**Kick-off memo: two-pole residual current breaker with overcurrent protection**

Panel builders and electricians fitting out homes want one device that guards a whole 63 A circuit against overload, short circuit and earth leakage. We'll build 500,000 a year. Works cost should stay under EUR 9.

**Ratings:** 230 V, 50 Hz, 63 A, curve C (instant trip between 315 and 630 A), 4,500 A fault current, 30 mA leakage (trip between 15 and 30 mA within 0.1 s), to IEC 61009-1. Voltage-dependent and voltage-independent leakage types are both accepted in our markets. Impulse 4 kV, at least 4 mm across the open contacts, IP20, at most 13 W a pole. Indoors, -5 to 40 °C, 4,000 operations.

**Fit:**
- 35 mm rail to EN 60715 (TH35-7.5).
- Four modules, 72 mm wide, with a 45 mm nose for the DIN 43880 panel slot.
- At most 45 mm above the rail's centre line and 65 mm below it.
- Boards have a door 85 mm in front of the rail face.
- At most 350 g.

**Wiring:** supply comes from above by a comb with 4 x 1.5 mm pins, 9 and 27 mm from the left side, or by wire. Load wires leave downwards. Terminals take wire to 25 mm2 (6.9 mm across the strands) at 2 N m.

**Use:** one finger switches both poles, with at most 30 N. The breaker must trip even if the handle is held. The user must see whether the contacts are open, test the leakage trip monthly, and be able to tell a leakage trip from an overload. Taking the breaker off the rail should need no more than 35 N.

**Shop:** we have what any switchgear firm has: presses, die casting, automatic lathes, thermoplastic and thermoset moulding, wire and spring forming, plating, heat treatment, welding, winding and electronics assembly. Sintered, extruded, rubber and ceramic parts come from regular suppliers.

The designer's answer:

**What the ratings ask of 72 mm**

The comb fixes two 18 mm poles at the left. That leaves 36 mm for leakage sensing. Each pole needs a slow thermal trip, a fast magnetic trip and an arc chute, and either pole must open both. At 63 A each milliohm costs 4 W, so the copper path has to be short. The 350 g limit also rules out heavy copper throughout.

**Where the load leaves**

Both conductors must pass through a current sensor. With load terminals under the poles, each conductor would run to the sensor and back. One run is about 100 mm of 8 mm2 copper, or 0.21 milliohm, so the return would add about 0.8 W a pole and more joints. I put the load terminals under the leakage module instead, and each conductor goes through once.

The leads can't cross above the poles. The case already reaches 40 mm over the rail's centre, and a 16 mm channel would make that 56 against 45 allowed. Below, the same channel ends at 56 of 65 mm. A lead cover closes it.

**Sensing 22 mA**

A relay powered by the fault current alone works without mains, but needs a much larger core and lapped pole faces. With 1,000 turns, 22 mA gives 22 µA, which is 6 mV across 270 ohms: 0.13 µW. That moves nothing, but it's enough for an amplifier. The cost aim decides for electronics that fire a mains-fed trip coil. The price is that leakage protection depends on the supply.

The wound toroid has an 11 mm bore. Two 3.2 mm leads in 4 mm sleeving pass it diagonally, with about 0.2 mm to spare. The trip coil's armature turns a link, which pushes the trip levers and lets the reset button spring out. That marks a leakage trip, and the button blocks closing until it's pressed. The test button passes 230 V / 3.3 kilohms = 70 mA round the toroid.

**Closing with one finger, opening without permission**

A handle tied rigidly to the contacts couldn't trip while held. So the handle drives a wire link, the link pushes a small steel latch on the carrier, and the latch rests on the trip lever. Turn that lever and the latch folds, and the carrier falls open whatever the handle does. A square pin couples both trip levers. Flags on carrier and lever show the state in a window.

The handle swings 78 degrees and its crank ends 12 degrees past dead centre, so the contact spring holds it on. That spring has a rate of about 2.9 N/mm. Allowing for play and flex it is squeezed about 4 mm, giving 12 N, or about 7 N at the contacts through the 6.4 : 11 arm. With rigid pins it stores about 40 mJ a pole. Over the bar's 18 mm path, 80 mJ means 4 to 5 N on average.

The 4,000 operations decide for steel pins, link and latch at the loaded joints.

**Overload and short circuit**

The bimetal carries the full current. Of grade TB1425, 7 x 0.91 mm, it has 0.5 milliohm from its foot to the braid and makes 2 W. An ordinary grade with three times the resistivity would make about 6 W. It pulls the trip lever by a tie rod, and an M3 screw sets its start.

The magnet has four turns of 2.8 mm wire round a 4 mm plunger. At the crest of 315 A that's 1,780 ampere-turns. Across the 3.7 mm gap this gives about 0.6 T and 1.2 N on the plunger's ring-shaped face, or 0.6 N averaged over the cycle, against 1.1 N of spring. At 630 A the average is four times that, 2.3 N, so the trip should fall between the two. The striker must also overcome the trip levers' springs and latch friction, and that load has yet to be added to the sum. The striker hits the trip lever, whose hammer then knocks the contact open.

Nine steel plates divide the arc into ten gaps. At some 25 V each, that's 250 V a pole and 500 V for both in series, over the 325 V crest. A line-to-earth fault meets only one pole, and 250 V is below that crest. Whether its arc goes out at current zero must be worked out before release; if not, the chute needs more plates.

**Cases that are also the insulation**

Each pole is its own moulded box, so two floors, 1.5 mm thick over most of their area, stand between line and neutral. One common hollow would save plastic but leave the arcs side by side. Pole shells are PA6-GF30, because the seats of contact and calibration screw run hot and mustn't creep. The module shells and lead cover run cooler and take cheaper unfilled PA6. Both poles use the same base, which saves a mould.

At this volume all thermoplastic pieces are injection moulded. The shells have walls mostly near 1.4 mm, 0.6 degree draft on most deep faces, and seams placed so that most openings need no slide. The pole base's rear wall laps the cover's, which lengthens the path from live metal to the rail. Hollow brass rivets close the cases.

**Terminals and rail**

A screw draws a folded steel cage forward and squeezes the wire on a copper tongue. One 1.21 mm layer would hold only one and a half threads of M5, so the cage laps itself and gives 2.4 mm of thread. The 7.8 mm screw head can't leave its 7 mm well.

Two sprung acetal latches hold the rail, one near each end of the case. Lifting the case against them frees the fixed hook above.

**Metal pieces and bought parts**

Tongues, contacts, yoke and plates are stamped from strip. Screws, plungers and cores are cold headed, and links and coils are formed from wire. I buy the pivot pins, calibration screws and nuts, side screws, braid and sleeving.

**Order of assembly**

1. Join the current-path groups and build the carrier with latch, contact and trip lever.
2. Lay each pole base flat, load it and close the cover.
3. Join the poles over the cross pin, rivet them, snap on the tie bar and calibrate the bimetals.
4. Turn the sleeved leads through the toroid. Load the module, add the board, close and rivet it.
5. Screw module and poles together, clamp the leads and snap on the lead cover.

**Check against the brief**

- Width and nose: met, 72 and 45 mm. Rail: met, with a 35.2 mm seat whose lower side is sprung.
- Height: met, 40.8 mm above the rail's centre and 56 below.
- Door: met, 74.7 mm at mid-swing of the handle.
- Mass: met by calculation, about 300 g.
- Open contacts: met, 4.7 mm.
- Wire: fits on nominal sizes, with only 0.1 mm to spare. The narrowest mouth is 7.0 mm for a 6.9 mm bundle, so the mouth must be widened or its smallest moulded width kept above 6.9 mm. The comb pins fit the 8 mm upper mouths. The 2 N m is to be tested.
- Loss: estimated at 16 W in all, about 8 W a pole; to be tested.
- Handle force: to be tested; the average is well under 30 N.
- Removal: the springs give about 28 N at full lift, and the weight adds 3 N. That leaves 4 of the 35 N for friction, which is to be tested.
- Tripping with the handle held, contact flags, test button and leakage signal: provided.
- Overload trip, instant trip, leakage trip, 4,500 A, 4 kV, IP20, 4,000 operations and the temperature range: to be tested.
- Cost: not costed; the sum against EUR 9 is still due. The electronic trip, shared pole base, unfilled module shells and rivets serve it.

**Weak spots**

- A broken supply neutral disables leakage protection. At 50 V the trip coil pulls an estimated 6.5 N, enough only with low friction. The load on the link must be calculated, and the coil strengthened if it falls short.
- Coil and braid carry about 10 A/mm2 and run hot, relying on terminals and wires to take the heat away. Their temperature is to be worked out; thicker copper is the remedy.
- The terminal screws lie only about 0.8 mm beyond a test finger's reach, a gap that tolerances mustn't use up.
- The riveted case can't be repaired; the whole unit is changed.

design.py (build123d, millimetres) builds the pieces and their assembly, and ends with product, the parts list, where each made piece names the folder of its shop programs. Its other words: bodies: what moves as one, the first standing still; joins: how the copies of a body hold; joints: a tree, each at 0 in the pose drawn; stops: copies that meet at the end of a range; loops: pins that close a linkage; couples: gears, screws, belts and cables; followers: pushed along until they touch; springs: their two ends; order: each copy with the way it comes from, and how far; show: about six seconds of the product at work; stands: false if it is held, hung or bolted down; mounted: what a wall, door or bench holds; along: threaded on before the wire is fixed; slings: cloth or cord fast to two bodies; bends: pressed aside as the other moves; in_place: wound, tied or threaded where it sits; yearly: how many are made in a year; spec: the ratings, loads, sizes and flows of such a product; tools: tool points with their payload; harnesses: wires and cables with their ends, holds and runs, cut to length. Part 1 of 3:

FILE: design.py
"""Two-pole residual current breaker with overcurrent protection: 230 V, C63, 30 mA, for a 35 mm rail."""
from functools import cache
from math import acos, atan2, cos, degrees, dist, radians, sin

from build123d import *

# Pairs are (y, z), and angles turn about +x from +y. y = 0 is the floor of the rail seat.

# Case
PITCH, WIDTH = 18, 72
POLES = (PITCH / 2, 3 * PITCH / 2)
MID, HEIGHT, NOSE = 56, 80, 45  # nose: DIN 43880
TOP, BOTTOM = MID + HEIGHT / 2, MID - HEIGHT / 2
BACK, SHOULDER, NOSE_ROOT, FRONT = 5, -38, -42, -61.5
WALL, FLOOR, RIB, DRAFT, PRESS = 1.4, 1.5, 1.2, 0.6, 0.015
HALF, INSIDE = PITCH / 2, PITCH / 2 - FLOOR
RAIL, RAIL_SLOT, RAIL_HOOK = 35.2, 1.3, 1.5  # seat for a top-hat rail EN 60715 TH35-7.5, between the fixed hook and the sprung latches
RAIL_LIFT = 2.2  # room under the rail: lifted against the latches, the case tilts off its hook
LEDGE = MID - RAIL / 2 - RAIL_LIFT
SEAT_SEAM, LAP = -3, 1.05  # the base's back wall reaches across the seam and laps the cover's
RIVET_D, RIVET_WALL, RIVET_HEAD, RIVET_SINK, BOSS_D = 2.4, 0.3, 3.6, 1, 5.2
TUBE_END, RIVET_TUBE, SCREW_TUBE, SCREW_BOSS = -6.3, 4.6, 4.2, 6.1  # each rivet and side screw lies in one unbroken tube of the base
NOSE_RIVETS = [(-58, MID + 19), (-58, MID - 19)]
POLE_RIVETS = [(-9.2, MID + 35.7), (-9.2, MID - 35.7)]
MODULE_RIVETS = [POLE_RIVETS[0], (-7, 34.5)]
SIDE_SCREWS, SIDE_HOLE, SIDE_SINK = [(-36.4, MID + 23.5), (-36.4, MID - 23.5)], 2.4, 1.8
MODULE_X, UPPER_SEAM, SEAM = 2 * PITCH, 47.5, 51
FOOT_END, FOOT_BACK, FOOT_FLOOR, FOOT_CATCH = 44, -13, 2.6, 40.9
BEAD_Y = -24
BARRIERS, BARRIER_Z = (56.1, 69.9), 7.3

# Terminals, for wire to 25 mm2 (6.9 across) or comb pins 4 x 1.5
TERMINAL_Z = 32
LOAD_X = (SEAM, 65.5)
WELL_D, COLLAR_D, COLLAR_H = 7, 10, 1.5  # the collars keep a finger off the screws
MOUTH_W, LOAD_MOUTH_W, MOUTH_Y = 8, 7, (-21, -13.9)
HEAD_STOP, POCKET_BACK = -35.9, (-12.55, -11.5)
SCREW_D, SCREW_PITCH, SCREW_L, HEAD_D, HEAD_H, DOME = 5, 0.8, 10.2, 7.8, 2.7, 0.9
RECESS_L, RECESS_W, RECESS_DEPTH, SLOT_W, SLOT_DEPTH = 5, 1.2, 2.2, 0.9, 1.1
TONGUE_Y, TONGUE_T, TONGUE_W, TONGUE_END = -21.75, 1.52, 6, 38.3
CAGE_T, CAGE_R, CAGE_X, CAGE_H, CAGE_LOW, CAGE_TRAVEL = 1.21, 0.65, 4.15, 10.8, 4.5, 6.6
GUIDE_X = CAGE_X + CAGE_T / 2 + 0.15
CAGE_PATH = [(3, -0.8), (-CAGE_X, -0.8), (-CAGE_X, 9.2), (CAGE_X, 9.2), (CAGE_X, -2.1), (-4.3, -2.1)]  # (x, y) from the screw's tip
SCREW_TIP = TONGUE_Y - TONGUE_T / 2

# Handle
HANDLE, HANDLE_OFF, SWING = (-58, 47), 34, 78
DRUM_D, DRUM_HALF, CHEEK_D, WINDOW_HALF = 12.4, 5.3, 14.6, 5.5
ARM_T, TIP_FROM, TIP_TO, TIP_HALF, BAR_WALL = 4, 8.8, 15.4, 8, 1.2
BAR_INNER, BAR_MOUTH, BARB = ARM_T / 2 + 0.05, -9.2, -10.3
SEAL_R, SEAL_D = 5.7, 1.3
FLAG_WINDOW = (-5.1, -1.8, 65.6, 67.8)  # x and z in the pole

# Toggle and latch
PIVOT, PIN_D, PIN_L, HUB_D = (-46.5, 64), 2, 16, 4.4
CRANK_R, CRANK_OFF, LINK_D, LINK_X = 4.3, 143, 1.4, -6.6
LUG_R, LUG_D, LUG_OFF, STOP_R, STOP_D = 6.8, 2.6, 20, 7.7, 2.4
LATCH_R, LATCH_AT, LATCH_WAY, LATCH_EYE, LATCH_L, LATCH_BITE = 9.8, 160, 292, 3.6, 7, 0.8
LATCH_T, LATCH_X, LATCH_W, LATCH_PLAY, EYE_SKEW = 1.21, -4.9, 4.6, 0.3, 4
LEVER_X, PLATE_X = (-5.2, -2.4), (2.3, 4.3)
LEVER_HUB, EAR_X, EAR_W = -6.3, (PLATE_X[1] + 0.15, WINDOW_HALF - 0.15), 3.2  # the trip lever bears on its pin at both sides of the carrier
CROSS_R, CROSS_AT, SLEEVE_D, CROSS_W, CROSS_L, TRIP, HAMMER = 6.2, 250, 3.6, 1.8, 12, 10, 12
LEVER_PEG = (5.5, 2, 295)  # radius, diameter and angle of the peg for its spring
ROD_D, ROD_R, ROD_ANGLE, ROD_WAY = 1, 5, -15, 53  # the tie rod hangs from the bimetal's lip into a slot of the trip lever
FLAG_R, FLAG_AT, RED_R, RED_AT = (12.2, 13.3), (160, 176), (11.2, 12.05), (180, 213)
STUD_L, STUD_HEAD, STUD_HEAD_H = 6, 3.2, 1.9

# Contacts
CONTACT_T, CONTACT_PIN, CONTACT_L, CONTACT_R, TOUCH = 1.9, (9.9, 5.1), 11.1, 2.3, 12.5
CONTACT_BOSS, TAIL, PEG_D = 5.2, (1, 4.2), 2.6
TAIL_PEG = (3.2, CONTACT_PIN[1] + TAIL[1] + PEG_D / 2)
SPRING_Y, SEAT_Z, SEAT_H = -41.9, 55.9, 3.6
TIP_SIZE = (5, 4, 1)
BRAID_D = 3.5

# Releases and arc chute
COIL_Y, COIL_Z, COIL_WIRE, COIL_R, COIL_PITCH, COIL_TURNS, COIL_TAIL = -37, 39.5, 2.8, 4.6, 3, 3, 3.6
COIL_END_Y = -30.4
TUBE_D, TUBE_BORE, TUBE_SEAT, TUBE_Z, TUBE_FLOOR = 6.2, 4.2, 4.5, (35.6, 53.65), 1.2
PLUNGER_L, STROKE, CORE_FLANGE, CORE_BORE, STRIKER_D, STRIKER_TOP = 7.6, 3.7, (7, 0.9), 2.5, 1.5, 56.8
STRIKER_FOOT, PLUNGER_BORE = (2.48, 1.5), (2.4, 3)
BIMETAL_Z, BIMETAL_T, BIMETAL_LAP, BIMETAL_LIP, LIP_R = 76.75, 0.91, -6.4, (-31.55, 4.2), 1
ADJUSTER_Y, NUT_Z, RUNNER_Y = -0.7, 82, -3
PLATES, PLATE_PITCH, PLATE_T, PLATE_Y, PLATE_HALF, PLATE_Z = 9, 1.75, 0.76, -18.9, 6.5, (38, 55)
CHEEK_T, CHEEK_Y, CHEEK_Z, TAB_W, TAB_Z = 0.8, (-20.25, -3.55), (37.6, 54), 3, (41.5, 50)

# Leakage module
BUTTON_X, BUTTON, TEST_Z, RESET_Z, TEST_PROUD, RESET_PROUD = 42.8, 5.4, 73.8, 43.2, 3.4, 3.7
BUTTON_WAY = BUTTON / 2 + 0.15
SEAM_STEP = TEST_Z + BUTTON_WAY
TEST_STROKE, RESET_POP, RESET_PRESS, RESET_TAIL, RESET_SEAT = 1.5, 1.8, 0.5, -50.5, -45.1
TRIP_PIVOT, TRIP_SWING, TRIP_X, TRIP_PAD = (-40.5, 44), 10.5, (37.7, 39.9), (-43.5, -42.1)
SOLENOID_X, SOLENOID_Z, BOBBIN_Y, BOBBIN_L, BOBBIN_D, BOBBIN_CORE, FLANGE, TRIP_COIL_D = 44.4, 62.5, -33.7, 14, 10, 6.4, 1, 9.6
ARMATURE_D, ARMATURE_L, ARMATURE_HEAD, ARMATURE_STROKE, UNLATCH, CONE = 4.5, 15, (7.6, 1.3), 2.6, 1.35, 1.5
BOBBIN_BORE, FRAME_T, FRAME_R = ARMATURE_D + 0.3, 1.21, 0.65
FRAME_Y, FRAME_HOLES = (BOBBIN_Y - FRAME_T, BOBBIN_Y + BOBBIN_L + FRAME_T + 0.1), (BOBBIN_BORE + 0.3, BOBBIN_BORE)
POLE_L = FRAME_Y[1] - TRIP_PAD[0] - ARMATURE_L - ARMATURE_STROKE
BLADE_Y, BLADE_T, BLADE_W, BLADE_Z, BLADE_PRELOAD = -29, 0.46, 4, (70, 94.3), 0.4
TEST_POST, POST_D, POST_X = (-25.6, 71.2), 1.6, (37.5, 48.5)
TOROID_X, TOROID_Z, TOROID_D, TOROID_BORE, TOROID_W, WINDING, CUP = 42.2, 45.25, 21.6, 11, 6, 0.5, 0.7
LEAD_D, LEAD_R, LEAD_X, LEAD_Z, SLEEVING, TONGUE_JOG, TAP_Z = 3.2, 3.5, 39.6, (43, 47.5), (3.4, 0.3), 3, 32.3
LEAD_WAY, ROOF_Z = (-27, -16.5), (28.65, 30.1)
BOARD, BOARD_AT = (32, 46, 1.6), (54, -4, 64)
WIRE_PADS = {"J1": (3.3, -3), "J2": (13.6, -3), "J3": (3.3, 2), "J4": (-1.8, -16), "J5": (3.3, 6.6)}

# Rail latches
LATCHES_X, LATCH_HALF, LATCH_TRAVEL, LATCH_SPRING = (POLES[0], WIDTH - HALF), 5.5, 2.5, (1.9, 19.4)
LATCH_FRONT = 0.15

# Coil springs: wire, outside, active coils, free length
SPRINGS = {"contact": (0.55, 4, 7.5, 12.5), "release": (0.25, 2.3, 16, 13.2), "rail": (0.5, 3.2, 11, 13.3),
           "reset": (0.35, 3.2, 8, 10.9), "armature": (0.4, 6.8, 4.5, 9.4)}
TORSION_R, LATCH_COIL_R = 2.6, 1.95


def polar(centre, r, angle):
    return centre[0] + r * cos(radians(angle)), centre[1] + r * sin(radians(angle))


def bearing(a, b):
    return degrees(atan2(b[1] - a[1], b[0] - a[0]))


def framed(origin, angle, points):
    """Points given along and across a line that leaves origin at an angle."""
    return [polar(polar(origin, along, angle), across, angle + 90) for along, across in points]


def corner(a, b, opposite):
    """The angle of a triangle between its sides a and b."""
    return degrees(acos((a * a + b * b - opposite * opposite) / (2 * a * b)))


def meet(a, ra, b, rb, side):
    return polar(a, ra, bearing(a, b) + side * corner(ra, dist(a, b), rb))


# The linkage, off and on. On, the crank stands 12 degrees past dead centre. Play and flex take 5 degrees off CLOSE; the pins are rigid here
O = (0, 0)
CRANK, CRANK_ON = polar(HANDLE, CRANK_R, CRANK_OFF), polar(HANDLE, CRANK_R, CRANK_OFF - SWING)
LATCH_PIN = polar(PIVOT, LATCH_R, LATCH_AT)
LINK_END = polar(LATCH_PIN, LATCH_EYE, LATCH_WAY + EYE_SKEW)
LINK_L = dist(CRANK, LINK_END)
CLOSE, DEAD_CENTRE = [(bearing(PIVOT, LINK_END) - bearing(PIVOT, meet(PIVOT, dist(PIVOT, LINK_END), *reach, -1))) % 360
                      for reach in ((CRANK_ON, LINK_L), (HANDLE, CRANK_R + LINK_L))]
COLLAPSE = (bearing(LATCH_PIN, meet(LATCH_PIN, LATCH_EYE, CRANK_ON, LINK_L, 1)) - LATCH_WAY - EYE_SKEW) % 360
STOP_GAP = corner(LUG_R, STOP_R, (LUG_D + STOP_D) / 2)
STOPS_AT = (LUG_OFF + STOP_GAP, LUG_OFF - SWING - STOP_GAP)
CONTACT_AT, ROD_AT = framed(PIVOT, 0, [CONTACT_PIN])[0], polar(PIVOT, ROD_R, ROD_ANGLE)
HOOK = polar((BIMETAL_LIP[0] + BIMETAL_T / 2 + LIP_R, BIMETAL_Z + BIMETAL_T / 2 + LIP_R), ROD_D / 2 - LIP_R, ROD_WAY)
CROSS_PIN = polar(PIVOT, CROSS_R, CROSS_AT)
TIP_Y, TIP_TOP = polar(framed(PIVOT, -TOUCH, [(CONTACT_PIN[0] + CONTACT_L, CONTACT_PIN[1])])[0], CONTACT_R, -90)
PLUNGER_Z = TUBE_Z[0] + TUBE_FLOOR
CORE_Z, STRIKER_Z = PLUNGER_Z + PLUNGER_L + STROKE, PLUNGER_Z + PLUNGER_L - PLUNGER_BORE[1]
SPRING_SEAT, RELEASE_Z = SEAT_Z + SEAT_H, STRIKER_Z + STRIKER_FOOT[1]

# Bent strips: middle line, thickness, width, inside radius
FOOT_Z = BIMETAL_Z + (BIMETAL_T + TONGUE_T) / 2
COIL_FACE = COIL_END_Y + COIL_WIRE / 2
HORN_Z = TIP_TOP - TIP_SIZE[2] - 1.21 / 2
FRAME_LEGS, FRAME_BACK = (FRAME_Y[0] + FRAME_T / 2, FRAME_Y[1] - FRAME_T / 2), -(BOBBIN_D + FRAME_T) / 2 - FRAME_R
STRIPS = {
    "line tongue": ([(TONGUE_Y, MID + TONGUE_END), (TONGUE_Y, FOOT_Z + 3), (BIMETAL_LAP - 3, FOOT_Z + 3), (BIMETAL_LAP, FOOT_Z), (1.6, FOOT_Z)], TONGUE_T, TONGUE_W, 1.3),
    "coil tongue": ([(TONGUE_Y, MID - TONGUE_END), (TONGUE_Y, 31), (COIL_FACE + TONGUE_T / 2, 31), (COIL_FACE + TONGUE_T / 2, 38)], TONGUE_T, TONGUE_W, 1.3),
    "fixed contact": ([(COIL_FACE + 1.21 / 2, 52), (COIL_FACE + 1.21 / 2, HORN_Z), (-21, HORN_Z), (-21, 40)], 1.21, 8, 1),
    "bimetal": ([(RUNNER_Y + 0.3, BIMETAL_Z), (BIMETAL_LIP[0], BIMETAL_Z), (BIMETAL_LIP[0], BIMETAL_Z + BIMETAL_LIP[1])], BIMETAL_T, 7, LIP_R),
    "runner": ([(RUNNER_Y + 0.3, BIMETAL_Z - BIMETAL_T), (BIMETAL_LAP, BIMETAL_Z - BIMETAL_T), (-20.5, 69), (RUNNER_Y, 58), (RUNNER_Y, 41)], BIMETAL_T, 8, 0.9),
    "yoke": ([(-32.6, 37.1), (-44, 37.1), (-44, 53.2), (-32.6, 53.2)], 0.91, 12, 0.9),
    "trip frame": ([(FRAME_LEGS[n], z) for n, z in ((0, BOBBIN_D / 2), (0, FRAME_BACK), (1, FRAME_BACK), (1, BOBBIN_D / 2))], FRAME_T, BOBBIN_D, FRAME_R),
    "long tongue": ([(TONGUE_Y, MID - TONGUE_END), (TONGUE_Y, LEAD_Z[1] + 2)], TONGUE_T, TONGUE_W, 0),
    "blade": ([(BLADE_Y + BLADE_T / 2, z) for z in BLADE_Z], BLADE_T, BLADE_W, 0),
}

# Bent wires: middle line, diameter, bend radius
LEAD_Y = (SCREW_TIP - LEAD_D / 2, SCREW_TIP + TONGUE_T + LEAD_D / 2)
TAIL_Z, BRAID_Z = CONTACT_AT[1] + sum(TAIL) / 2 + 0.2, BIMETAL_Z - (BIMETAL_T + BRAID_D) / 2
BRAID = [(-44.2, TAIL_Z), (-40.2, TAIL_Z), (-35.5, 74.2), (-27.5, 71.6), (-21.5, BRAID_Z), (-17, BRAID_Z)]  # slack, from the contact's tail to the middle of the bimetal
WIRES = {
    "link": ([(-2.8, *CRANK), (LINK_X, *CRANK), (LINK_X, *LINK_END), (-2.8, *LINK_END)], LINK_D, 1.5),
    "tie rod": ([(-2.5, *ROD_AT), (LINK_X, *ROD_AT), (LINK_X, *HOOK), (4, *HOOK)], ROD_D, 1.2),
    "braid": ([(-(CONTACT_T + BRAID_D) / 2, *at) for at in BRAID], BRAID_D, 5),
    "first lead": ([(POLES[0], LEAD_Y[1], 27), (POLES[0], LEAD_Y[1], 5), (LEAD_X, LEAD_Y[0], 5), (LEAD_X, LEAD_Y[0], LEAD_Z[0]),
                    (LOAD_X[0] + TONGUE_JOG + TONGUE_W / 2, LEAD_Y[0], LEAD_Z[0])], LEAD_D, LEAD_R),
    "second lead": ([(POLES[1], LEAD_Y[1], 27), (POLES[1], LEAD_Y[1], 10.5), (LEAD_X, LEAD_Y[1], 10.5), (LEAD_X, LEAD_Y[1], LEAD_Z[1]),
                     (LOAD_X[1] + TONGUE_W / 2, LEAD_Y[1], LEAD_Z[1])], LEAD_D, LEAD_R),
}

# Torsion springs: wire, radius, pitch, angles at which the coils start and end, both legs as (out, along the axis)
SPRING_LOBE = (3.9, 1.4, 300)  # radius, diameter and angle of the lobe inside the handle
FLAG_LEG, EDGE_LEG = 2.1, 3.35  # the latch spring's legs hook over the flag and over the latch's edge


def lean(r, to):
    """The angle from where a leg leaves its coil to the point that it reaches."""
    return degrees(acos(r / to))


TORSION = {
    "handle": (0.4, TORSION_R, 0.55, SPRING_LOBE[2] + lean(TORSION_R + (0.4 + SPRING_LOBE[1]) / 2, SPRING_LOBE[0]),
               9 * 360 + STOPS_AT[0] - lean(TORSION_R + (0.4 + STOP_D) / 2, STOP_R), (2.5, 0), (7.6, 0)),
    "lever": (0.3, TORSION_R, 0.4, 180, 3 * 360 + LEVER_PEG[2] - lean(TORSION_R + (0.3 + LEVER_PEG[1]) / 2, LEVER_PEG[0]), (12.3, 0), (4.8, 0)),
    "latch": (0.3, LATCH_COIL_R, 0.38, FLAG_AT[0] - 2 + bearing(O, (LATCH_COIL_R, FLAG_LEG)),
              4 * 360 + LATCH_WAY + 90 - lean((LATCH_W + 0.3) / 2, dist(O, (LATCH_COIL_R, EDGE_LEG))) - bearing(O, (LATCH_COIL_R, EDGE_LEG)),
              (FLAG_LEG, -2.4), (EDGE_LEG, 1.5)),
}
TORSION_AT = {"handle": (2, *HANDLE), "lever": (-7.2, *PIVOT), "latch": (-6.9, *LATCH_PIN)}
PRELOAD = {"handle": 70, "lever": 70, "latch": 60}


# Sketches and features that the pieces share

def shape(points):
    with BuildSketch(mode=Mode.PRIVATE) as sketch:
        with BuildLine():
            Polyline(points, close=True)
        make_face()
    return sketch.sketch


def box(u0, u1, v0, v1, r=0):
    with BuildSketch(mode=Mode.PRIVATE) as sketch:
        with Locations(((u0 + u1) / 2, (v0 + v1) / 2)):
            RectangleRounded(abs(u1 - u0), abs(v1 - v0), r) if r else Rectangle(abs(u1 - u0), abs(v1 - v0))
    return sketch.sketch


def discs(d, *centres):
    with BuildSketch(mode=Mode.PRIVATE) as sketch:
        with Locations(*centres):
            Circle(d / 2)
    return sketch.sketch


def oblong(a, b, w):
    with BuildSketch(mode=Mode.PRIVATE) as sketch:
        with Locations(((a[0] + b[0]) / 2, (a[1] + b[1]) / 2)):
            SlotCenterToCenter(dist(a, b), w, rotation=bearing(a, b))
    return sketch.sketch


def band(path, t, r):
    """The section of a strip that is bent along a path."""
    with BuildSketch(mode=Mode.PRIVATE) as sketch:
        with BuildLine():
            FilletPolyline(path, radius=r + t / 2) if r else Line(path)
        trace(line_width=t)
    return sketch.sketch


def pad(profiles, start, end, mode=Mode.ADD, taper=DRAFT, true_at=None, plane=Plane.YZ, less=()):
    """Extrudes profiles from start to end along the plane's normal, narrowing by the draft as it goes."""
    with BuildPart(mode=Mode.PRIVATE) as feature:
        with BuildSketch(plane.offset(start)):
            add(profiles)
            for hole in less:
                add(hole, mode=Mode.SUBTRACT)
        extrude(amount=end - start, dir=plane.z_dir)
    neutral = Plane(plane.offset(start if true_at is None else true_at).origin, z_dir=plane.z_dir * (end - start))
    solids = [solid.draft([face for face in solid.faces() if abs(face.normal_at().dot(plane.z_dir)) < 0.5], neutral, taper) if taper else solid
              for solid in feature.solids()]
    if mode != Mode.PRIVATE:
        add(solids, mode=mode)
    return Part(solids)


def cut(profiles, start, end, **options):
    pad(profiles, start, end, Mode.SUBTRACT, **options)


def spun(profile, axis=Axis.Z):
    """A round piece from its half section (radius, height)."""
    with BuildPart() as piece:
        with BuildSketch(Plane.XZ):
            add(shape(profile))
        revolve(axis=axis)
    return piece.part


def make_strip(name):
    path, t, w, r = STRIPS[name]
    with BuildPart() as strip:
        pad(band(path, t, r), -w / 2, w / 2, taper=0)
    return strip.part


def swept(path, d, r, bore=0):
    with BuildPart() as wire:
        with BuildLine() as line:
            FilletPolyline(path, radius=r)
        with BuildSketch(Plane(path[0], z_dir=Vector(path[1]) - Vector(path[0]))):
            Circle(d / 2)
            if bore:
                Circle(bore / 2, mode=Mode.SUBTRACT)
        sweep(path=line.wire())
    return wire.part


def make_wire(name):
    return swept(*WIRES[name])


def wind(d, r, pitch, start, end, before, after):
    """Winds wire about z from the angle start to end; before and after are its tails as (out along the tangent, along z)."""
    rise = pitch * (end - start) / 360
    with BuildLine(mode=Mode.PRIVATE) as helix:
        Helix(pitch, rise, r)
    for turn, z, way, tail in ((start, 0, -1, before), (end, rise, 1, after)):
        place = Pos(0, 0, z) * Rot(0, 0, turn)
        with BuildLine(mode=Mode.PRIVATE) as line:
            if tail[1]:
                FilletPolyline((r, 0, 0), (r, way * tail[0], 0), (r, way * tail[0], way * tail[1]), radius=d)
            else:
                Line((r, 0, 0), (r, way * tail[0], 0))
        section = Plane.XZ * discs(d, (r, 0))
        if way < 0:
            add(place * sweep(section, helix.wire(), is_frenet=True, mode=Mode.PRIVATE))
        add(place * sweep(section, line.wire(), mode=Mode.PRIVATE))


# Case

def mirrored(points):
    return [(y, 2 * MID - z) for y, z in reversed(points)]


def outline(pole=False):
    """The side profile of a pole or of the module."""
    seat, nose = RAIL / 2, MID + NOSE / 2
    upper = [(FRONT, nose), (NOSE_ROOT, nose), (SHOULDER, nose + 3.5), (SHOULDER, TOP), (-11, TOP), (-2, TOP - 2), (BACK, TOP - 2)]
    hook = [(BACK, MID + seat - RAIL_HOOK), (RAIL_SLOT, MID + seat - RAIL_HOOK), (RAIL_SLOT, MID + seat), (0, MID + seat)]
    ledge = [(0, LEDGE), (2.4, 36), (4.2, 35), (BACK, 33.8)]
    with BuildSketch(mode=Mode.PRIVATE) as sketch:
        add(shape(upper + hook + ledge + mirrored(upper)))
        add(discs(1.6, (BEAD_Y, BOTTOM)))
        if pole:
            add(discs(3.4, (BACK + 0.9, 85)), mode=Mode.SUBTRACT)
        else:
            add(discs(1.6, (BEAD_Y, TOP)))
    return sketch.sketch


def back_wall(inset=0):
    """The inside of the wall behind the adjuster and along the rail seat"""
    return [(3.2 - inset, 90), (3.2 - inset, 75.1 + inset), (-WALL - inset, 75.1 + inset), (-WALL - inset, 37.4)]


def room():
    """The hollow inside the walls"""
    nose = MID + NOSE / 2 - WALL
    upper = [(FRONT + WALL, nose), (NOSE_ROOT + 0.5, nose), (SHOULDER + WALL, nose + 4.3), (SHOULDER + WALL, TOP - 3),
             (-32.3, TOP - 3), (-32.3, TOP - FLOOR), (-11, TOP - FLOOR), (-3.2, TOP - 3.2)]
    rear = [(3.2, TOP - 3.4), *back_wall()[1:], (-3.2, 37.4)]
    return shape(upper + rear + mirrored(upper))


def terminal_ribs(side, t=RIB):
    """The walls of a cage's pocket, and two pads that keep a loose screw down its well."""
    inner = MID + side * (TERMINAL_Z - CAGE_LOW - 0.2)
    pads = [box(SHOULDER + 1, HEAD_STOP, *[MID + side * TERMINAL_Z + way * z for z in (2.9, 5.2)]) for way in (1, -1)]
    return [box(SHOULDER + 1, POCKET_BACK[1], inner - side * t, inner), box(*POCKET_BACK, inner, MID + side * (HEIGHT / 2 - 1)), *pads]


def cage_guides(side):
    """Two rails that take the screwdriver's torque off a cage."""
    return [box(-32.5, -12.2, MID + side * (TERMINAL_Z + z), MID + side * (TERMINAL_Z + z + RIB)) for z in (-3.2, 3.8)]


def link_room():
    return [oblong(CRANK, LINK_END, LINK_D + 0.6), discs(2 * CRANK_R + LINK_D + 0.6, HANDLE)]


def latch_pocket():
    return shape([(-1.8, LEDGE), (-1.8, BOTTOM), (0.1, BOTTOM), (0.1, LATCH_SPRING[1]), (3.8, LATCH_SPRING[1]), (3.8, 32),
                  (BACK + 1, 32), (BACK + 1, 39), (0.1, 39), (0.1, LEDGE)])


def latch_notch(x):
    """The narrow notch in the back wall behind a rail latch."""
    return pad(box(x - 2.2, x + 2.2, 28.5, 32.5), -BACK - 1, -3.6, Mode.PRIVATE, 0, plane=Plane.XZ)


def collar_section():
    """Across a collar, as (y from the shoulder, radius)."""
    with BuildSketch(mode=Mode.PRIVATE) as sketch:
        add(box(-COLLAR_H, 0.6, 0, COLLAR_D / 2))
        fillet(sketch.vertices().sort_by_distance((-COLLAR_H, COLLAR_D / 2, 0))[0], COLLAR_H - 0.1)
    return sketch.sketch


def collar(x, z, side):
    """One half of the collar round a screw well."""
    with BuildPart(mode=Mode.PRIVATE) as half:
        with BuildSketch(Plane.YZ):
            add(collar_section())
        revolve(axis=Axis.Y, revolution_arc=180 * side)
    add(Pos(x, SHOULDER, z) * half.part)


def wells(*centres, mode=Mode.SUBTRACT):
    return pad(discs(WELL_D, *centres), -SHOULDER + COLLAR_H + 1, -HEAD_STOP - 0.2, mode, 0, plane=Plane.XZ)


def rivet_holes(centres, face, inward):
    cut(discs(RIVET_D + 0.1, *centres), face, face + inward * 1.5 * PITCH, taper=-DRAFT)
    cut(discs(RIVET_HEAD + 0.6, *centres), face, face + inward * RIVET_SINK, taper=0)


def cross_slot():
    return oblong(*[polar(PIVOT, CROSS_R - 0.1, CROSS_AT + a) for a in (-CLOSE, TRIP)], SLEEVE_D + 0.9)


def pole_blank(side, mode=Mode.ADD):
    return pad(outline(pole=True), -HALF if side > 0 else 0, side * HALF, mode, true_at=0)


@cache
def pole_half(side):
    """What the base (1) and the cover (-1) of a pole share. They part at x = 0, but the whole nose is on the base."""
    outer, floor, rim = side * HALF, side * INSIDE, -HALF if side > 0 else 0
    nose = (MID - NOSE / 2, MID + NOSE / 2)
    with BuildPart() as half:
        pole_blank(side)
        cut(room(), rim, floor, true_at=0)
        if side > 0:
            cut(box(NOSE_ROOT, 10, 0, 110), -HALF, 0, true_at=0)
        else:
            cut(box(-70, NOSE_ROOT, 0, 110), 0, outer)
            pad(box(FRONT + 0.9, NOSE_ROOT + 0.5, nose[0] + 0.9, nose[1] - 0.9), outer, floor, taper=0)
        # Ribs round the terminals, the adjuster's nut and the arc chute, the anvil under the fixed contact and the spring seat's socket
        pad([*terminal_ribs(1), *terminal_ribs(-1), box(ADJUSTER_Y - 4.1, 3.6, NUT_Z - 1.3, NUT_Z + 3.7), box(*POCKET_BACK, 79, 83),
             box(-23, -21.8, 33, 56.8), box(-26.6, -22.4, HORN_Z - 2, HORN_Z), box(-23.6, -22.4, 55.6, HORN_Z),
             box(SPRING_Y - 3.1, SPRING_Y + 3.1, SEAT_Z - 1.1, SEAT_Z + 0.7)], floor, 0,
            less=[box(ADJUSTER_Y - 2.8, 4, NUT_Z, NUT_Z + 2.4)])
        pad(discs(BOSS_D, *POLE_RIVETS), floor, 0 if side > 0 else TUBE_END)
        slope = [(-45, 75), (SHOULDER + 1, 82.1), (SHOULDER + 1, 90), (-45, 90)]
        pad(discs(SCREW_BOSS, *SIDE_SCREWS), floor, 0, less=[shape(slope), shape(mirrored(slope))])
        # Lower ribs, notched for the strips that they hold
        pad([box(-30.2, -19.2, 55.6, 56.8), box(-30.2, -28.2, 56.7, HORN_Z + 1.3), box(RUNNER_Y - 1.6, -1, 55.6, 56.8)], floor, side * 2.8)
        pad([box(-46, -42.4, 44.4, 45.6), box(-41.9, -40.8, 34.2, 38.7), box(-41.9, -40.8, 51.6, 55)], floor, side * 4.8, taper=0)
        pad([*cage_guides(1), *cage_guides(-1)], floor, side * GUIDE_X, taper=0)
        pad(box(-22, -1, CHEEK_Z[0] - 1.3, CHEEK_Z[1] + 1.7), floor, side * 6.7, taper=0,
            less=[box(CHEEK_Y[0] - 0.1, CHEEK_Y[1] + 0.1, CHEEK_Z[0] - 0.1, CHEEK_Z[1] + 0.1), box(-3, 0, 30, CHEEK_Z[0] - 0.1)])
        for name in ("line tongue", "coil tongue", "fixed contact", "runner", "yoke"):
            path, t, w, r = STRIPS[name]
            cut(band(path, t + 0.2, r - 0.1), 0 if w < 12 else side * 4, side * (w / 2 + 0.03), taper=0)
        cut(discs(SPRINGS["contact"][1] + 0.2, (0, SPRING_Y)), SEAT_Z, SEAT_Z + 2, taper=0, plane=Plane.XY)
        cut(box(BIMETAL_LIP[0] - 1.2, BIMETAL_LIP[0] + 1.6, 81, 84), 0, side * 4, taper=0)  # the bimetal bends into this notch
        cut(discs(3.2, (0, ADJUSTER_Y)), NUT_Z - 2, NUT_Z + 4, taper=0, plane=Plane.XY)
        pad(discs(HUB_D - 0.2, HANDLE), floor, side * WINDOW_HALF, taper=0)
        pad(discs(HUB_D - 0.2, PIVOT), floor, WINDOW_HALF if side > 0 else LEVER_HUB - 0.2, taper=0)
        # Wire mouths, screw wells, the vents at the top and under the arc chute, and the rail latch's pocket
        for s in (1, -1):
            cut(box(*MOUTH_Y, MID + s * (HEIGHT / 2 - 2), MID + s * (HEIGHT / 2 + 1)), 0, side * MOUTH_W / 2)
            collar(0, MID + s * TERMINAL_Z, side)
            wells((0, MID + s * TERMINAL_Z))
        cut([box(ADJUSTER_Y - 1, ADJUSTER_Y + 1, TOP - 4, TOP), box(-6, -4, BOTTOM, BOTTOM + 3.6), latch_pocket()], 0, side * (LATCH_HALF + 0.2))
        add(latch_notch(0), mode=Mode.SUBTRACT)
        # The seam steps aside on the rail seat
        if side > 0:
            pad(box(-WALL - 0.5, 0, 37.45, MID + RAIL / 2) + box(-WALL, 0, LEDGE, 38), 0, SEAT_SEAM)
        else:
            cut(box(-WALL - 0.1, 0.05, LEDGE - 0.05, MID + RAIL / 2 + 0.05), 0, SEAT_SEAM)
        # Inside, the base's wall runs on to the cover's floor: 10 mm of creepage from the arc runner round it to the rail
        if side > 0:
            pad(shape(back_wall(LAP) + back_wall(-0.3)[::-1]), 0, floor, taper=-DRAFT)
            pad(shape(back_wall(LAP) + back_wall(0.05)[::-1]), 0, 0.05 - INSIDE, less=[box(-5, 0, 30, 37.45)])
        else:
            cut(shape(back_wall(LAP + 0.05) + back_wall()[::-1]), 0, floor)
        # Outside: the sunk rear band and the notches at the shoulders
        cut(shape([(-1.5, 100), (-1.5, 80.5), (-7.8, 80.5), (-7.8, 31.5), (-1.5, 30.5), (-1.5, 10), (8, 10), (8, 100)]), outer, outer - side * 0.6, taper=0)
        cut([box(-36.4, -33, MID + s * (HEIGHT / 2 - 2), MID + s * HEIGHT) for s in (1, -1)], outer, outer - side * 2.5, taper=0)
    return half.part


def make_pole_base():
    nose = (MID - NOSE / 2, MID + NOSE / 2)
    with BuildPart() as base:
        add(pole_half(1))
        cut(box(FRONT - 1, FRONT + WALL + 0.5, HANDLE[1] - 6.3, HANDLE[1] + 6.3), -HALF, WINDOW_HALF, true_at=WINDOW_HALF)
        pad(discs(CHEEK_D, HANDLE), WINDOW_HALF, HALF - 0.5, less=[box(FRONT + 1, 0, 0, 100)])
        cut(discs(2 * TORSION_R + 1, HANDLE), WINDOW_HALF, INSIDE, taper=0, less=[discs(HUB_D - 0.2, HANDLE)])  # room for the handle's spring
        pad(discs(BOSS_D, *NOSE_RIVETS), INSIDE, TUBE_END)
        pad([discs(RIVET_TUBE, *POLE_RIVETS), discs(SCREW_TUBE, *SIDE_SCREWS)], 0, TUBE_END)
        # Buttressed stops of handle and carrier, and the lever spring's rest
        off, on = [polar(HANDLE, STOP_R, a) for a in STOPS_AT]
        pad([oblong(off, polar(off, 3.5, TORSION["handle"][4] + 90), STOP_D), oblong(off, polar(off, 3.5, 20), STOP_D), oblong(on, NOSE_RIVETS[1], STOP_D)],
            INSIDE, 0, true_at=DRUM_HALF)
        pad(oblong(*[polar(CONTACT_AT, (CONTACT_BOSS + STOP_D) / 2 + r, bearing(O, CONTACT_PIN) + 90) for r in (0, 5.5)], STOP_D), INSIDE, 4.6, taper=0)
        rest = PIVOT[0] - TORSION_R - TORSION["lever"][0] / 2
        pad(box(rest - 1, rest, 75, nose[1] - 1), INSIDE, -INSIDE, true_at=-INSIDE)
        # The rebate for the cover
        cut(box(FRONT + 0.8, NOSE_ROOT + 1, nose[0] + 0.8, nose[1] - 0.8), -HALF, -INSIDE, taper=0)
        cut(discs(BOSS_D + 0.2, *NOSE_RIVETS), -HALF, TUBE_END, taper=0)
        cut(discs(CHEEK_D + 0.2, HANDLE), -HALF, -WINDOW_HALF, taper=0, less=[box(FRONT + WALL + 0.5, 0, 0, 100)])
        cut(link_room(), -INSIDE, -WINDOW_HALF, taper=0)
        add(flag_window(), mode=Mode.SUBTRACT)
        cut(discs(PIN_D + 0.03, HANDLE, PIVOT), 0, PIN_L / 2 + 0.03, taper=0)
        rivet_holes(POLE_RIVETS + NOSE_RIVETS, HALF, -1)
        add(side_holes(), mode=Mode.SUBTRACT)
        cut([cross_slot(), discs(SEAL_D, polar(HANDLE, SEAL_R, 180))], HALF, 0, taper=0)
    return base.part


def flag_window():
    return pad(box(*FLAG_WINDOW, 0.3), -FRONT + 1, -FRONT - WALL - 0.1, Mode.PRIVATE, 0, plane=Plane.XZ)


def side_holes():
    return pad(discs(SIDE_HOLE, *SIDE_SCREWS), HALF, TUBE_END, Mode.PRIVATE, true_at=TUBE_END)


def side_sinks():
    return pad(discs(4.6, *SIDE_SCREWS), -HALF, -HALF + SIDE_SINK, Mode.PRIVATE, 0)


def make_pole_cover(inner=False):
    with BuildPart() as cover:
        add(pole_half(-1))
        pad(discs(CHEEK_D, HANDLE), -HALF, -INSIDE, taper=0)
        pad(discs(CHEEK_D, HANDLE), -INSIDE, -WINDOW_HALF, taper=0, less=[box(FRONT + WALL, 0, 0, 100), *link_room()])
        pad(discs(BOSS_D, *NOSE_RIVETS), -INSIDE, TUBE_END, taper=0)
        cut(discs(SCREW_TUBE + 0.1, *SIDE_SCREWS), 0, TUBE_END)
        if inner:
            cut(cross_slot(), -HALF, -INSIDE, taper=0)
        else:
            add(side_sinks(), mode=Mode.SUBTRACT)
            # Grip grooves, the rings round the handle's axis and the sunk middle field
            rows = [(y, z) for y in (-14, -23) for z in (91.3, 89.3)] + [(-17.3, z) for z in (22.6, 20.6)]
            cut([*[oblong((y, z), (y - 5.8, z), 1.1) for y, z in rows], oblong((-29.4, 15), (-29.4, 22.8), 2)], -HALF, -HALF + 0.5, taper=0)
            cut(discs(5.6, HANDLE), -HALF, -HALF + 0.3, taper=0, less=[discs(4, HANDLE)])
            cut(discs(CHEEK_D + 0.8, HANDLE), -HALF, -HALF + 0.3, taper=0, less=[discs(CHEEK_D, HANDLE)])
            field = [(-32.4, 69.3), (-51.3, 69.3), (-51.3, 55), (-47.4, 50), (-46, 43), (-43, 39.5), (-32.4, 39.5), (-32.4, 10), (0, 10), (0, 100), (-32.4, 100)]
            cut(shape(field), -HALF, -HALF + 0.2, taper=0)
        cut(discs(PIN_D + 0.03, HANDLE, PIVOT), 0, -PIN_L / 2 - 0.03, taper=0)
        rivet_holes(POLE_RIVETS + NOSE_RIVETS, -HALF, 1)
        cut([discs(SIDE_HOLE, *SIDE_SCREWS), discs(SEAL_D, polar(HANDLE, SEAL_R, 180))], -HALF, 0, taper=0)
    return cover.part


def foot_outline(low=0):
    return shape([(SHOULDER, BOTTOM + 1), (SHOULDER, low), (-30.4, low), (-27.8, low + 1.3), (FOOT_BACK, low + 1.3), (FOOT_BACK, BOTTOM + 1)])


def module_blank(side, mode=Mode.ADD):
    return pad(outline(), *((UPPER_SEAM, WIDTH) if side > 0 else (SEAM, MODULE_X)), mode, true_at=SEAM)


def module_half(side):
    """What the base (-1) and the cover (1) of the module share."""
    outer, rim = (WIDTH, UPPER_SEAM) if side > 0 else (MODULE_X, SEAM)
    floor = outer - side * (RIB if side > 0 else FLOOR)
    slots = [BOARD_AT[2] + s * BOARD[1] / 2 for s in (-1, 1)]
    with BuildPart() as half:
        module_blank(side)
        cut(room(), rim, floor, true_at=SEAM)
        # Ribs round the load terminals, behind the empty mouth, and along the board's edges
        pad([*terminal_ribs(-1, 2), discs(BOSS_D, MODULE_RIVETS[1], NOSE_RIVETS[1]), box(-6, -2.8, 32.7, 36.3),
             box(-6.9, -1, slots[0] - 1.3, slots[0] + 1.2)], floor, SEAM)
        pad([discs(BOSS_D, MODULE_RIVETS[0]), box(-22.4, -10.6, 91.3, TOP - 0.8),
             box(-6.9, -2.7, slots[1] - 1.2, slots[1] + 1.3), box(-9, -6, slots[1] + 0.1, 90.5)], floor, UPPER_SEAM, less=[box(*MOUTH_Y, 92.5, TOP)])
        cut(box(BOARD_AT[1] - BOARD[2] - 0.05, BOARD_AT[1] + 0.05, slots[0] - 0.05, slots[1] + 0.05), BOARD_AT[0] - side * 8,
            BOARD_AT[0] + side * BOARD[0] / 2, true_at=BOARD_AT[0] + side * BOARD[0] / 2)
        cut(box(-70, 10, -5, SEAM_STEP) if side > 0 else box(-70, 10, SEAM_STEP, 110), rim, SEAM if side > 0 else UPPER_SEAM, true_at=SEAM)
        cut(box(*MOUTH_Y, TOP - 2, TOP + 1), UPPER_SEAM, UPPER_SEAM + side * MOUTH_W / 2)
        collar(UPPER_SEAM, MID + TERMINAL_Z, side)
        collar(LOAD_X[side > 0], MID - TERMINAL_Z, side)
        if side > 0:  # one long collar runs round both load wells
            pad([Pos(SHOULDER, MID - TERMINAL_Z) * Rot(turn, 0, 0) * collar_section() for turn in (0, 180)], *LOAD_X, taper=0)
        wells((UPPER_SEAM, MID + TERMINAL_Z), *[(x, MID - TERMINAL_Z) for x in LOAD_X])
        pad(box(SHOULDER + WALL - 0.1, SHOULDER + WALL + 1.1, 83.5, TOP - 2.5), floor, UPPER_SEAM, true_at=UPPER_SEAM)  # the floor of the empty well
    return half.part


def button_slots(y0, y1, play=0):
    """Slots in the base's front, which two tongues of the cover close up to the buttons."""
    return [box(y0, y1, z - BUTTON_WAY + play, z + BUTTON_WAY - play) for z in (TEST_Z, RESET_Z)]


def screw_holes():
    return pad(discs(1.9, *SIDE_SCREWS), MODULE_X, UPPER_SEAM, Mode.PRIVATE)


def lead_slot():
    floor = MODULE_X + FLOOR
    return pad([box(*LEAD_WAY, 16, 31), box(LEAD_WAY[0], -12.9, 15, 17.8)], SEAM, floor, Mode.PRIVATE, true_at=floor)

def make_module_base():
    floor, under = MODULE_X + FLOOR, BUTTON_X - BUTTON_WAY
    bobbin = (FRAME_Y[0] - 0.05, FRAME_Y[1] + 0.05, SOLENOID_Z - BOBBIN_D / 2 - 0.05, SOLENOID_Z + BOBBIN_D / 2 + 0.05)
    with BuildPart() as base:
        add(module_half(-1))
        pad(foot_outline(), FOOT_END, MODULE_X, true_at=SEAM, less=[box(-50, 0, BOTTOM + 0.5, 30)])
        cut(box(SHOULDER + WALL, FOOT_BACK - WALL, FOOT_FLOOR, BOTTOM + 0.05), FOOT_END, FOOT_CATCH)
        cut(box(-36, -15, FOOT_FLOOR + 0.1, BOTTOM - 0.05), FOOT_CATCH, floor, true_at=floor)
        # The way of the leads, the cage's guides and the pocket below the rail seat
        pad(cage_guides(-1), floor, LOAD_X[0] - GUIDE_X - WALL - 0.05, less=[box(-27.2, -16.3, 0, MID)])
        cut([box(-36, -15, FOOT_FLOOR + 0.1, 13.2), box(*LEAD_WAY, 10, 31)], floor + 1, MODULE_X, taper=0)
        add(lead_slot(), mode=Mode.SUBTRACT)
        cut(shape([(-1.8, LATCH_SPRING[1]), (3.6, LATCH_SPRING[1]), (3.6, 33.4), (2, 34.7), (-1.8, 34.7)]), SEAM, floor)
        pad([box(-1.6, -0.1, 18.1, 19.2), shape([(-1.6, 34.9), (2.1, 34.9), (3.9, 33.4), (3.9, 32.2), (4.9, 32.2), (4.9, 33.8), (4.1, 34.9), (2.3, 35.9), (-1.6, 36.1)])],
            SEAM - 1, LATCHES_X[1] - LATCH_HALF - 0.2)
        # Bosses and pockets of the trip unit
        pad(discs(4.8, *SIDE_SCREWS), floor, UPPER_SEAM)
        pad(discs(BOSS_D, NOSE_RIVETS[0]), floor, under, taper=0)
        pad(discs(2.8, TRIP_PIVOT), floor, 47, taper=0.5, true_at=42)
        pad([box(RESET_SEAT, RESET_SEAT + 1.8, RESET_Z - 3.9, RESET_Z + 2.7), box(FRONT + 1, RESET_SEAT + 1.8, RESET_Z - 4.1, RESET_Z - 2.9),
             box(FRONT + 1, -56.3, RESET_Z + 2.9, RESET_Z + 4.1)], floor, BUTTON_X + BUTTON_WAY, true_at=BUTTON_X)
        pad([box(RESET_SEAT - 0.8, RESET_SEAT + 1, RESET_Z + z0, RESET_Z + z1) for z0, z1 in ((1.75, 2.7), (-3.5, -1.75))], floor, BUTTON_X + 1.5, true_at=BUTTON_X)
        pad(box(RESET_SEAT - 0.8, RESET_SEAT + 1, RESET_Z - 2, RESET_Z + 2), floor, BUTTON_X - 1.75, true_at=BUTTON_X)
        pad(box(FRONT + 1, RESET_TAIL + 1, RESET_Z - 3.5, RESET_Z - 1.6), floor, under, taper=0)
        pad(box(bobbin[0] - RIB, bobbin[1] + RIB, bobbin[2] - RIB, bobbin[3] + RIB), floor, 40.4, taper=0, less=[box(*bobbin)])
        pad([box(bobbin[0], bobbin[1], bobbin[2] - RIB, bobbin[2]), box(bobbin[0], bobbin[1], bobbin[3], bobbin[3] + RIB), oblong(TEST_POST, (TEST_POST[0], bobbin[3] + 2.1), 3.8),
             box(-34, -32.8, bobbin[3], TEST_Z + 2.6)], floor, 40.6, taper=0)
        pad([box(bobbin[0], -28.5, z0, z1) for z0, z1 in ((bobbin[2] - RIB, bobbin[2]), (bobbin[3], bobbin[3] + RIB))]
            + [box(-34, -32.8, bobbin[3], TEST_Z + 2.6)], 40.6, BUTTON_X + 1.65)
        cut(box(-35, -32, TEST_Z - 1.5, TEST_Z + 1.5), BUTTON_X + 2, BUTTON_X - 1.65)
        stop = TRIP_PAD[0] - ARMATURE_HEAD[1] - 0.2  # keeps the armature in its coil
        pad(box(stop - 1.3, stop, SOLENOID_Z - 1, SOLENOID_Z + 4), floor, SOLENOID_X - 0.5, true_at=SOLENOID_X - 2)
        cut(discs(POST_D - PRESS, TEST_POST), 41, POST_X[0], taper=0)
        pad([box(BLADE_Y + BLADE_T, BLADE_Y + BLADE_T + 4, 89, 90.4), box(BLADE_Y - 2, BLADE_Y, 92.9, 94.7), box(BLADE_Y - 1.5, BLADE_Y, 86.9, 88)],
            floor, BUTTON_X + BLADE_W / 2, true_at=BUTTON_X + BLADE_W / 2)
        pad(box(BLADE_Y - 0.5, BLADE_Y + BLADE_T + 0.5, 87.5, 94.7), floor, BUTTON_X - BLADE_W / 2)
        for side in (1, -1):
            rim = TONGUE_Y + side * (TOROID_D / 2 + 0.1)
            pad(box(rim, rim + side * RIB, TOROID_Z - 4, TOROID_Z + 4), floor, TOROID_X + 4)
            pad(box(rim + side * 0.5, rim - side * 4, TOROID_Z - 0.8, TOROID_Z + 0.8), floor, TOROID_X)
        pad(box(-WALL - LAP, -1, 42, 75.1), SEAM, floor, taper=-DRAFT)  # laps the seam between board and rail
        pad(box(-WALL - LAP, -WALL - 0.05, 42.3, 75.1), SEAM, SEAM + 6)
        cut(button_slots(FRONT - 1, FRONT + WALL + 0.2), SEAM, under, true_at=under)
        rivet_holes(MODULE_RIVETS + NOSE_RIVETS, MODULE_X, 1)
        add(screw_holes(), mode=Mode.SUBTRACT)
        cut([cross_slot(), oblong(CROSS_PIN, (CROSS_PIN[0], CROSS_PIN[1] + 12.5), SLEEVE_D + 0.6)], MODULE_X, floor, taper=0)
    return base.part


def load_mouths():
    return pad([box(x - LOAD_MOUTH_W / 2, x + LOAD_MOUTH_W / 2, *MOUTH_Y) for x in LOAD_X], BOTTOM - 1, BOTTOM + 1.9, Mode.PRIVATE, 0, plane=Plane.XY)


def make_module_cover():
    floor = WIDTH - RIB
    with BuildPart() as cover:
        add(module_half(1))
        # The strip and the plate that close the way of the leads, and the barriers beside the load wires
        pad(box(-26.9, -13, BOTTOM - 0.2, BOTTOM + FLOOR), SEAM + 0.5, FOOT_END - 1.3)
        pad(box(FOOT_END - 1.3, FOOT_END, SHOULDER + WALL + 0.1, FOOT_BACK - WALL - 0.1), BOTTOM, FOOT_FLOOR + 0.1, plane=Plane.XY)
        pad([box(x - 0.85, x + 0.85, SHOULDER + 0.3, FOOT_BACK) for x in BARRIERS], BOTTOM + 0.5, BARRIER_Z, plane=Plane.XY)
        cut(shape([(-30.6, BARRIER_Z), (-27.8, BARRIER_Z + 1.4), (0, BARRIER_Z + 1.4), (0, 0), (-30.6, 0)]), SEAM, WIDTH, taper=0)
        add(load_mouths(), mode=Mode.SUBTRACT)
        pad(button_slots(FRONT, FRONT + WALL, 0.02), SEAM, BUTTON_X + BUTTON_WAY)
        pad(cage_guides(-1), floor, LOAD_X[1] + GUIDE_X, taper=0)
        cut(box(*LEAD_WAY, 28, 31.2), SEAM, LOAD_X[1] - TONGUE_W / 2, true_at=floor)
        cut(box(TONGUE_Y - 0.85, TONGUE_Y + 0.85, 28, 31.2), SEAM, LOAD_X[1] + TONGUE_W / 2 + 0.03, true_at=floor)
        cut(latch_pocket(), SEAM, LATCHES_X[1] + LATCH_HALF + 0.2, true_at=LATCHES_X[1])
        add(latch_notch(LATCHES_X[1]), mode=Mode.SUBTRACT)
        # Ribs that hold down the trip unit
        pad(discs(BOSS_D, NOSE_RIVETS[0]), floor, SEAM)
        pad([box(TRIP_PIVOT[0] - 0.5, TRIP_PIVOT[0] + 0.5, TRIP_PIVOT[1] - 3, TRIP_PIVOT[1] + 3),
             box(*FRAME_Y, SOLENOID_Z - 0.5, SOLENOID_Z + 0.5)], floor, SOLENOID_X + BOBBIN_D / 2 + 0.05, true_at=SEAM)
        pad(box(-53.4, -52.4, RESET_Z - 2.6, RESET_Z + 3.2), floor, BUTTON_X + BUTTON_WAY, true_at=BUTTON_X)
        pad(box(-53.4, -49.5, RESET_Z + BUTTON_WAY, RESET_Z + BUTTON_WAY + 1), floor, BUTTON_X - 1.5, true_at=BUTTON_X)
        pad(box(-33.9, -32.9, TEST_Z - 3, TEST_Z + 2.5), floor, BUTTON_X + 1.7, true_at=BUTTON_X)
        pad(box(BLADE_Y - 2, BLADE_Y + 2, 88.7, 89.7), floor, BUTTON_X + BLADE_W / 2 + 0.1, true_at=BUTTON_X)
        rivet_holes(MODULE_RIVETS + NOSE_RIVETS, WIDTH, -1)
    return cover.part


def make_lead_cover():
    inner = (SHOULDER + WALL, FOOT_BACK - WALL)
    with BuildPart() as cover:
        pad(box(0, MODULE_X + 5, SHOULDER, FOOT_BACK, 1), BOTTOM, 0, plane=Plane.XY, less=[box(MODULE_X, 50, -50, 0)])
        cut(box(WALL, 50, *inner), BOTTOM, FOOT_FLOOR, plane=Plane.XY)
        cut([shape([(-30.4, 0), (-27.8, 1.3), (0, 1.3), (0, 0)]), discs(2, (BEAD_Y, BOTTOM))], 0, MODULE_X, taper=0)
        for wall, side in zip(inner, (1, -1)):  # snap hooks into the module's foot
            barb = [(FOOT_CATCH + x, y) for x, y in ((0.1, 0.7), (0.1, 0), (0.4, 0), (1.6, 0.9), (1.6, 1.7))]
            hook = [(31, -0.3), (35.6, -0.3), (35.6, 0.7), *barb, (33, 1.7)]
            pad(shape([(x, wall + side * y) for x, y in hook]), FOOT_FLOOR + 0.2, 13, plane=Plane.XY)
            pad(shape([(x, wall + side * y) for x, y in (hook[0], hook[1], (35.6, 1.7), hook[-1])]), FOOT_FLOOR - 0.1, FOOT_FLOOR + 0.2, taper=0, plane=Plane.XY)
    return cover.part


def make_separator():
    """Guides the near load cage on both sides, holds its tongue in a slot, and stands between line and neutral"""
    near, far, low = (LOAD_X[0] - LOAD_X[1]) / 2, (LOAD_X[1] - LOAD_X[0]) / 2, MID - TONGUE_END
    half, way, fin = far - GUIDE_X, (LEAD_WAY[0] + 0.1, LEAD_WAY[1] - 0.1), TONGUE_JOG / 2
    with BuildPart() as spacer:
        pad([box(-half, half, HEAD_STOP + 0.2, -12.7), box(near - GUIDE_X - WALL, near - GUIDE_X, -32.1, -12.7)], ROOF_Z[0], low, plane=Plane.XY)
        cut(box(-half, half, SHOULDER, -32.1), low, 19.2, taper=0, plane=Plane.XY)
        cut([box(RIB - half, half - RIB, *y) for y in ((-34.5, -25), (-23.8, -13.9))], low, ROOF_Z[0] - 1, plane=Plane.XY)
        pad(box(near - GUIDE_X - WALL, far - TONGUE_W / 2 - 0.05, *way), *ROOF_Z, taper=0, plane=Plane.XY,
            less=[box(near - TONGUE_W / 2 - 0.05, near + TONGUE_W / 2 + 0.05, TONGUE_Y - 0.85, TONGUE_Y + 0.85)])
        pad(box(fin - WALL / 2, fin + WALL / 2, *way), ROOF_Z[1], LEAD_Z[1] - 2.2, plane=Plane.XY)
    return spacer.part


def make_rivet():
    bore, grip = RIVET_D / 2 - RIVET_WALL, PITCH - RIVET_SINK
    upper = [(RIVET_D / 2, grip), (RIVET_HEAD / 2, grip), (RIVET_HEAD / 2, grip + RIVET_WALL), (bore, grip + RIVET_WALL)]
    return spun(upper + [(r, -z) for r, z in reversed(upper)])


def make_rail_latch():
    """Its shoulder lies under the rail's edge and its legs stand on both sides of the spring; its tail has an eye for a screwdriver."""
    seat, foot, top, back = MID - RAIL / 2, LATCH_SPRING[1] + LATCH_TRAVEL + 0.3, LEDGE - 0.02, -0.15
    profile = shape([(back, foot), (3.55, foot), (3.55, 36), (4.7, 36), (4.7, seat - 0.2), (1.8, seat + 1.9),
                     (RAIL_SLOT, seat + 1.9), (RAIL_SLOT, seat), (LATCH_FRONT, seat), (LATCH_FRONT, top), (back, top)])
    with BuildPart() as latch:
        pad(profile, -LATCH_HALF, LATCH_HALF, taper=0)
        pad(box(3.5, 4.7, 32.1, 36.5), -1.9, 1.9, taper=0)
        pad(box(-LATCH_HALF, LATCH_HALF, foot, MID), -back, -BACK, Mode.INTERSECT, plane=Plane.XZ)
        cut(box(-1.8, 1.8, BOTTOM, 30), -BACK, -back, true_at=-LATCH_SPRING[0], plane=Plane.XZ)
        pad([box(-LATCH_HALF, LATCH_HALF, 15.8, 25, 1.8), box(-LATCH_HALF, LATCH_HALF, 20, top)], -back, 1.55, taper=0, plane=Plane.XZ, less=[box(-2.4, 2.4, 16.9, 19.2)])
        cut([box(side * 0.7, side * 4.1, 31.4, 34.8) for side in (1, -1)], 1.55, -2.2, plane=Plane.XZ)
    return latch.part


# Terminals

def cross_recess():
    arm = [(RECESS_W / 2, -RECESS_W / 2), (RECESS_L / 2, -RECESS_W / 2), (RECESS_L / 2, RECESS_W / 2)]
    return [point for angle in range(0, 360, 90) for point in framed(O, angle, arm)]


def screw_profile(shank=SCREW_D):
    dome = [(HEAD_D / 2 * k / 6, SCREW_L + HEAD_H + DOME * (1 - (k / 6) ** 2)) for k in range(6, -1, -1)]
    return [(0, 0), (shank / 2 - 0.5, 0), (shank / 2, 0.5), (shank / 2, SCREW_L), (HEAD_D / 2, SCREW_L), *dome]


def make_terminal_screw():
    """A pan head for a flat or a cross blade; the recess has upright flanks"""
    profile, top = screw_profile(), SCREW_L + HEAD_H + DOME
    with BuildPart() as screw:
        with BuildSketch(Plane.XZ):
            with BuildLine():
                Polyline(profile[-1], *profile[:6])
                ThreePointArc(profile[5], profile[8], profile[-1])
            make_face()
        revolve(axis=Axis.Z)
        cut(shape(cross_recess()), top, top - RECESS_DEPTH, taper=0, plane=Plane.XY)
        cut(box(-HEAD_D, HEAD_D, -SLOT_W / 2, SLOT_W / 2), top, top - SLOT_DEPTH, taper=0, plane=Plane.XY)
    return screw.part
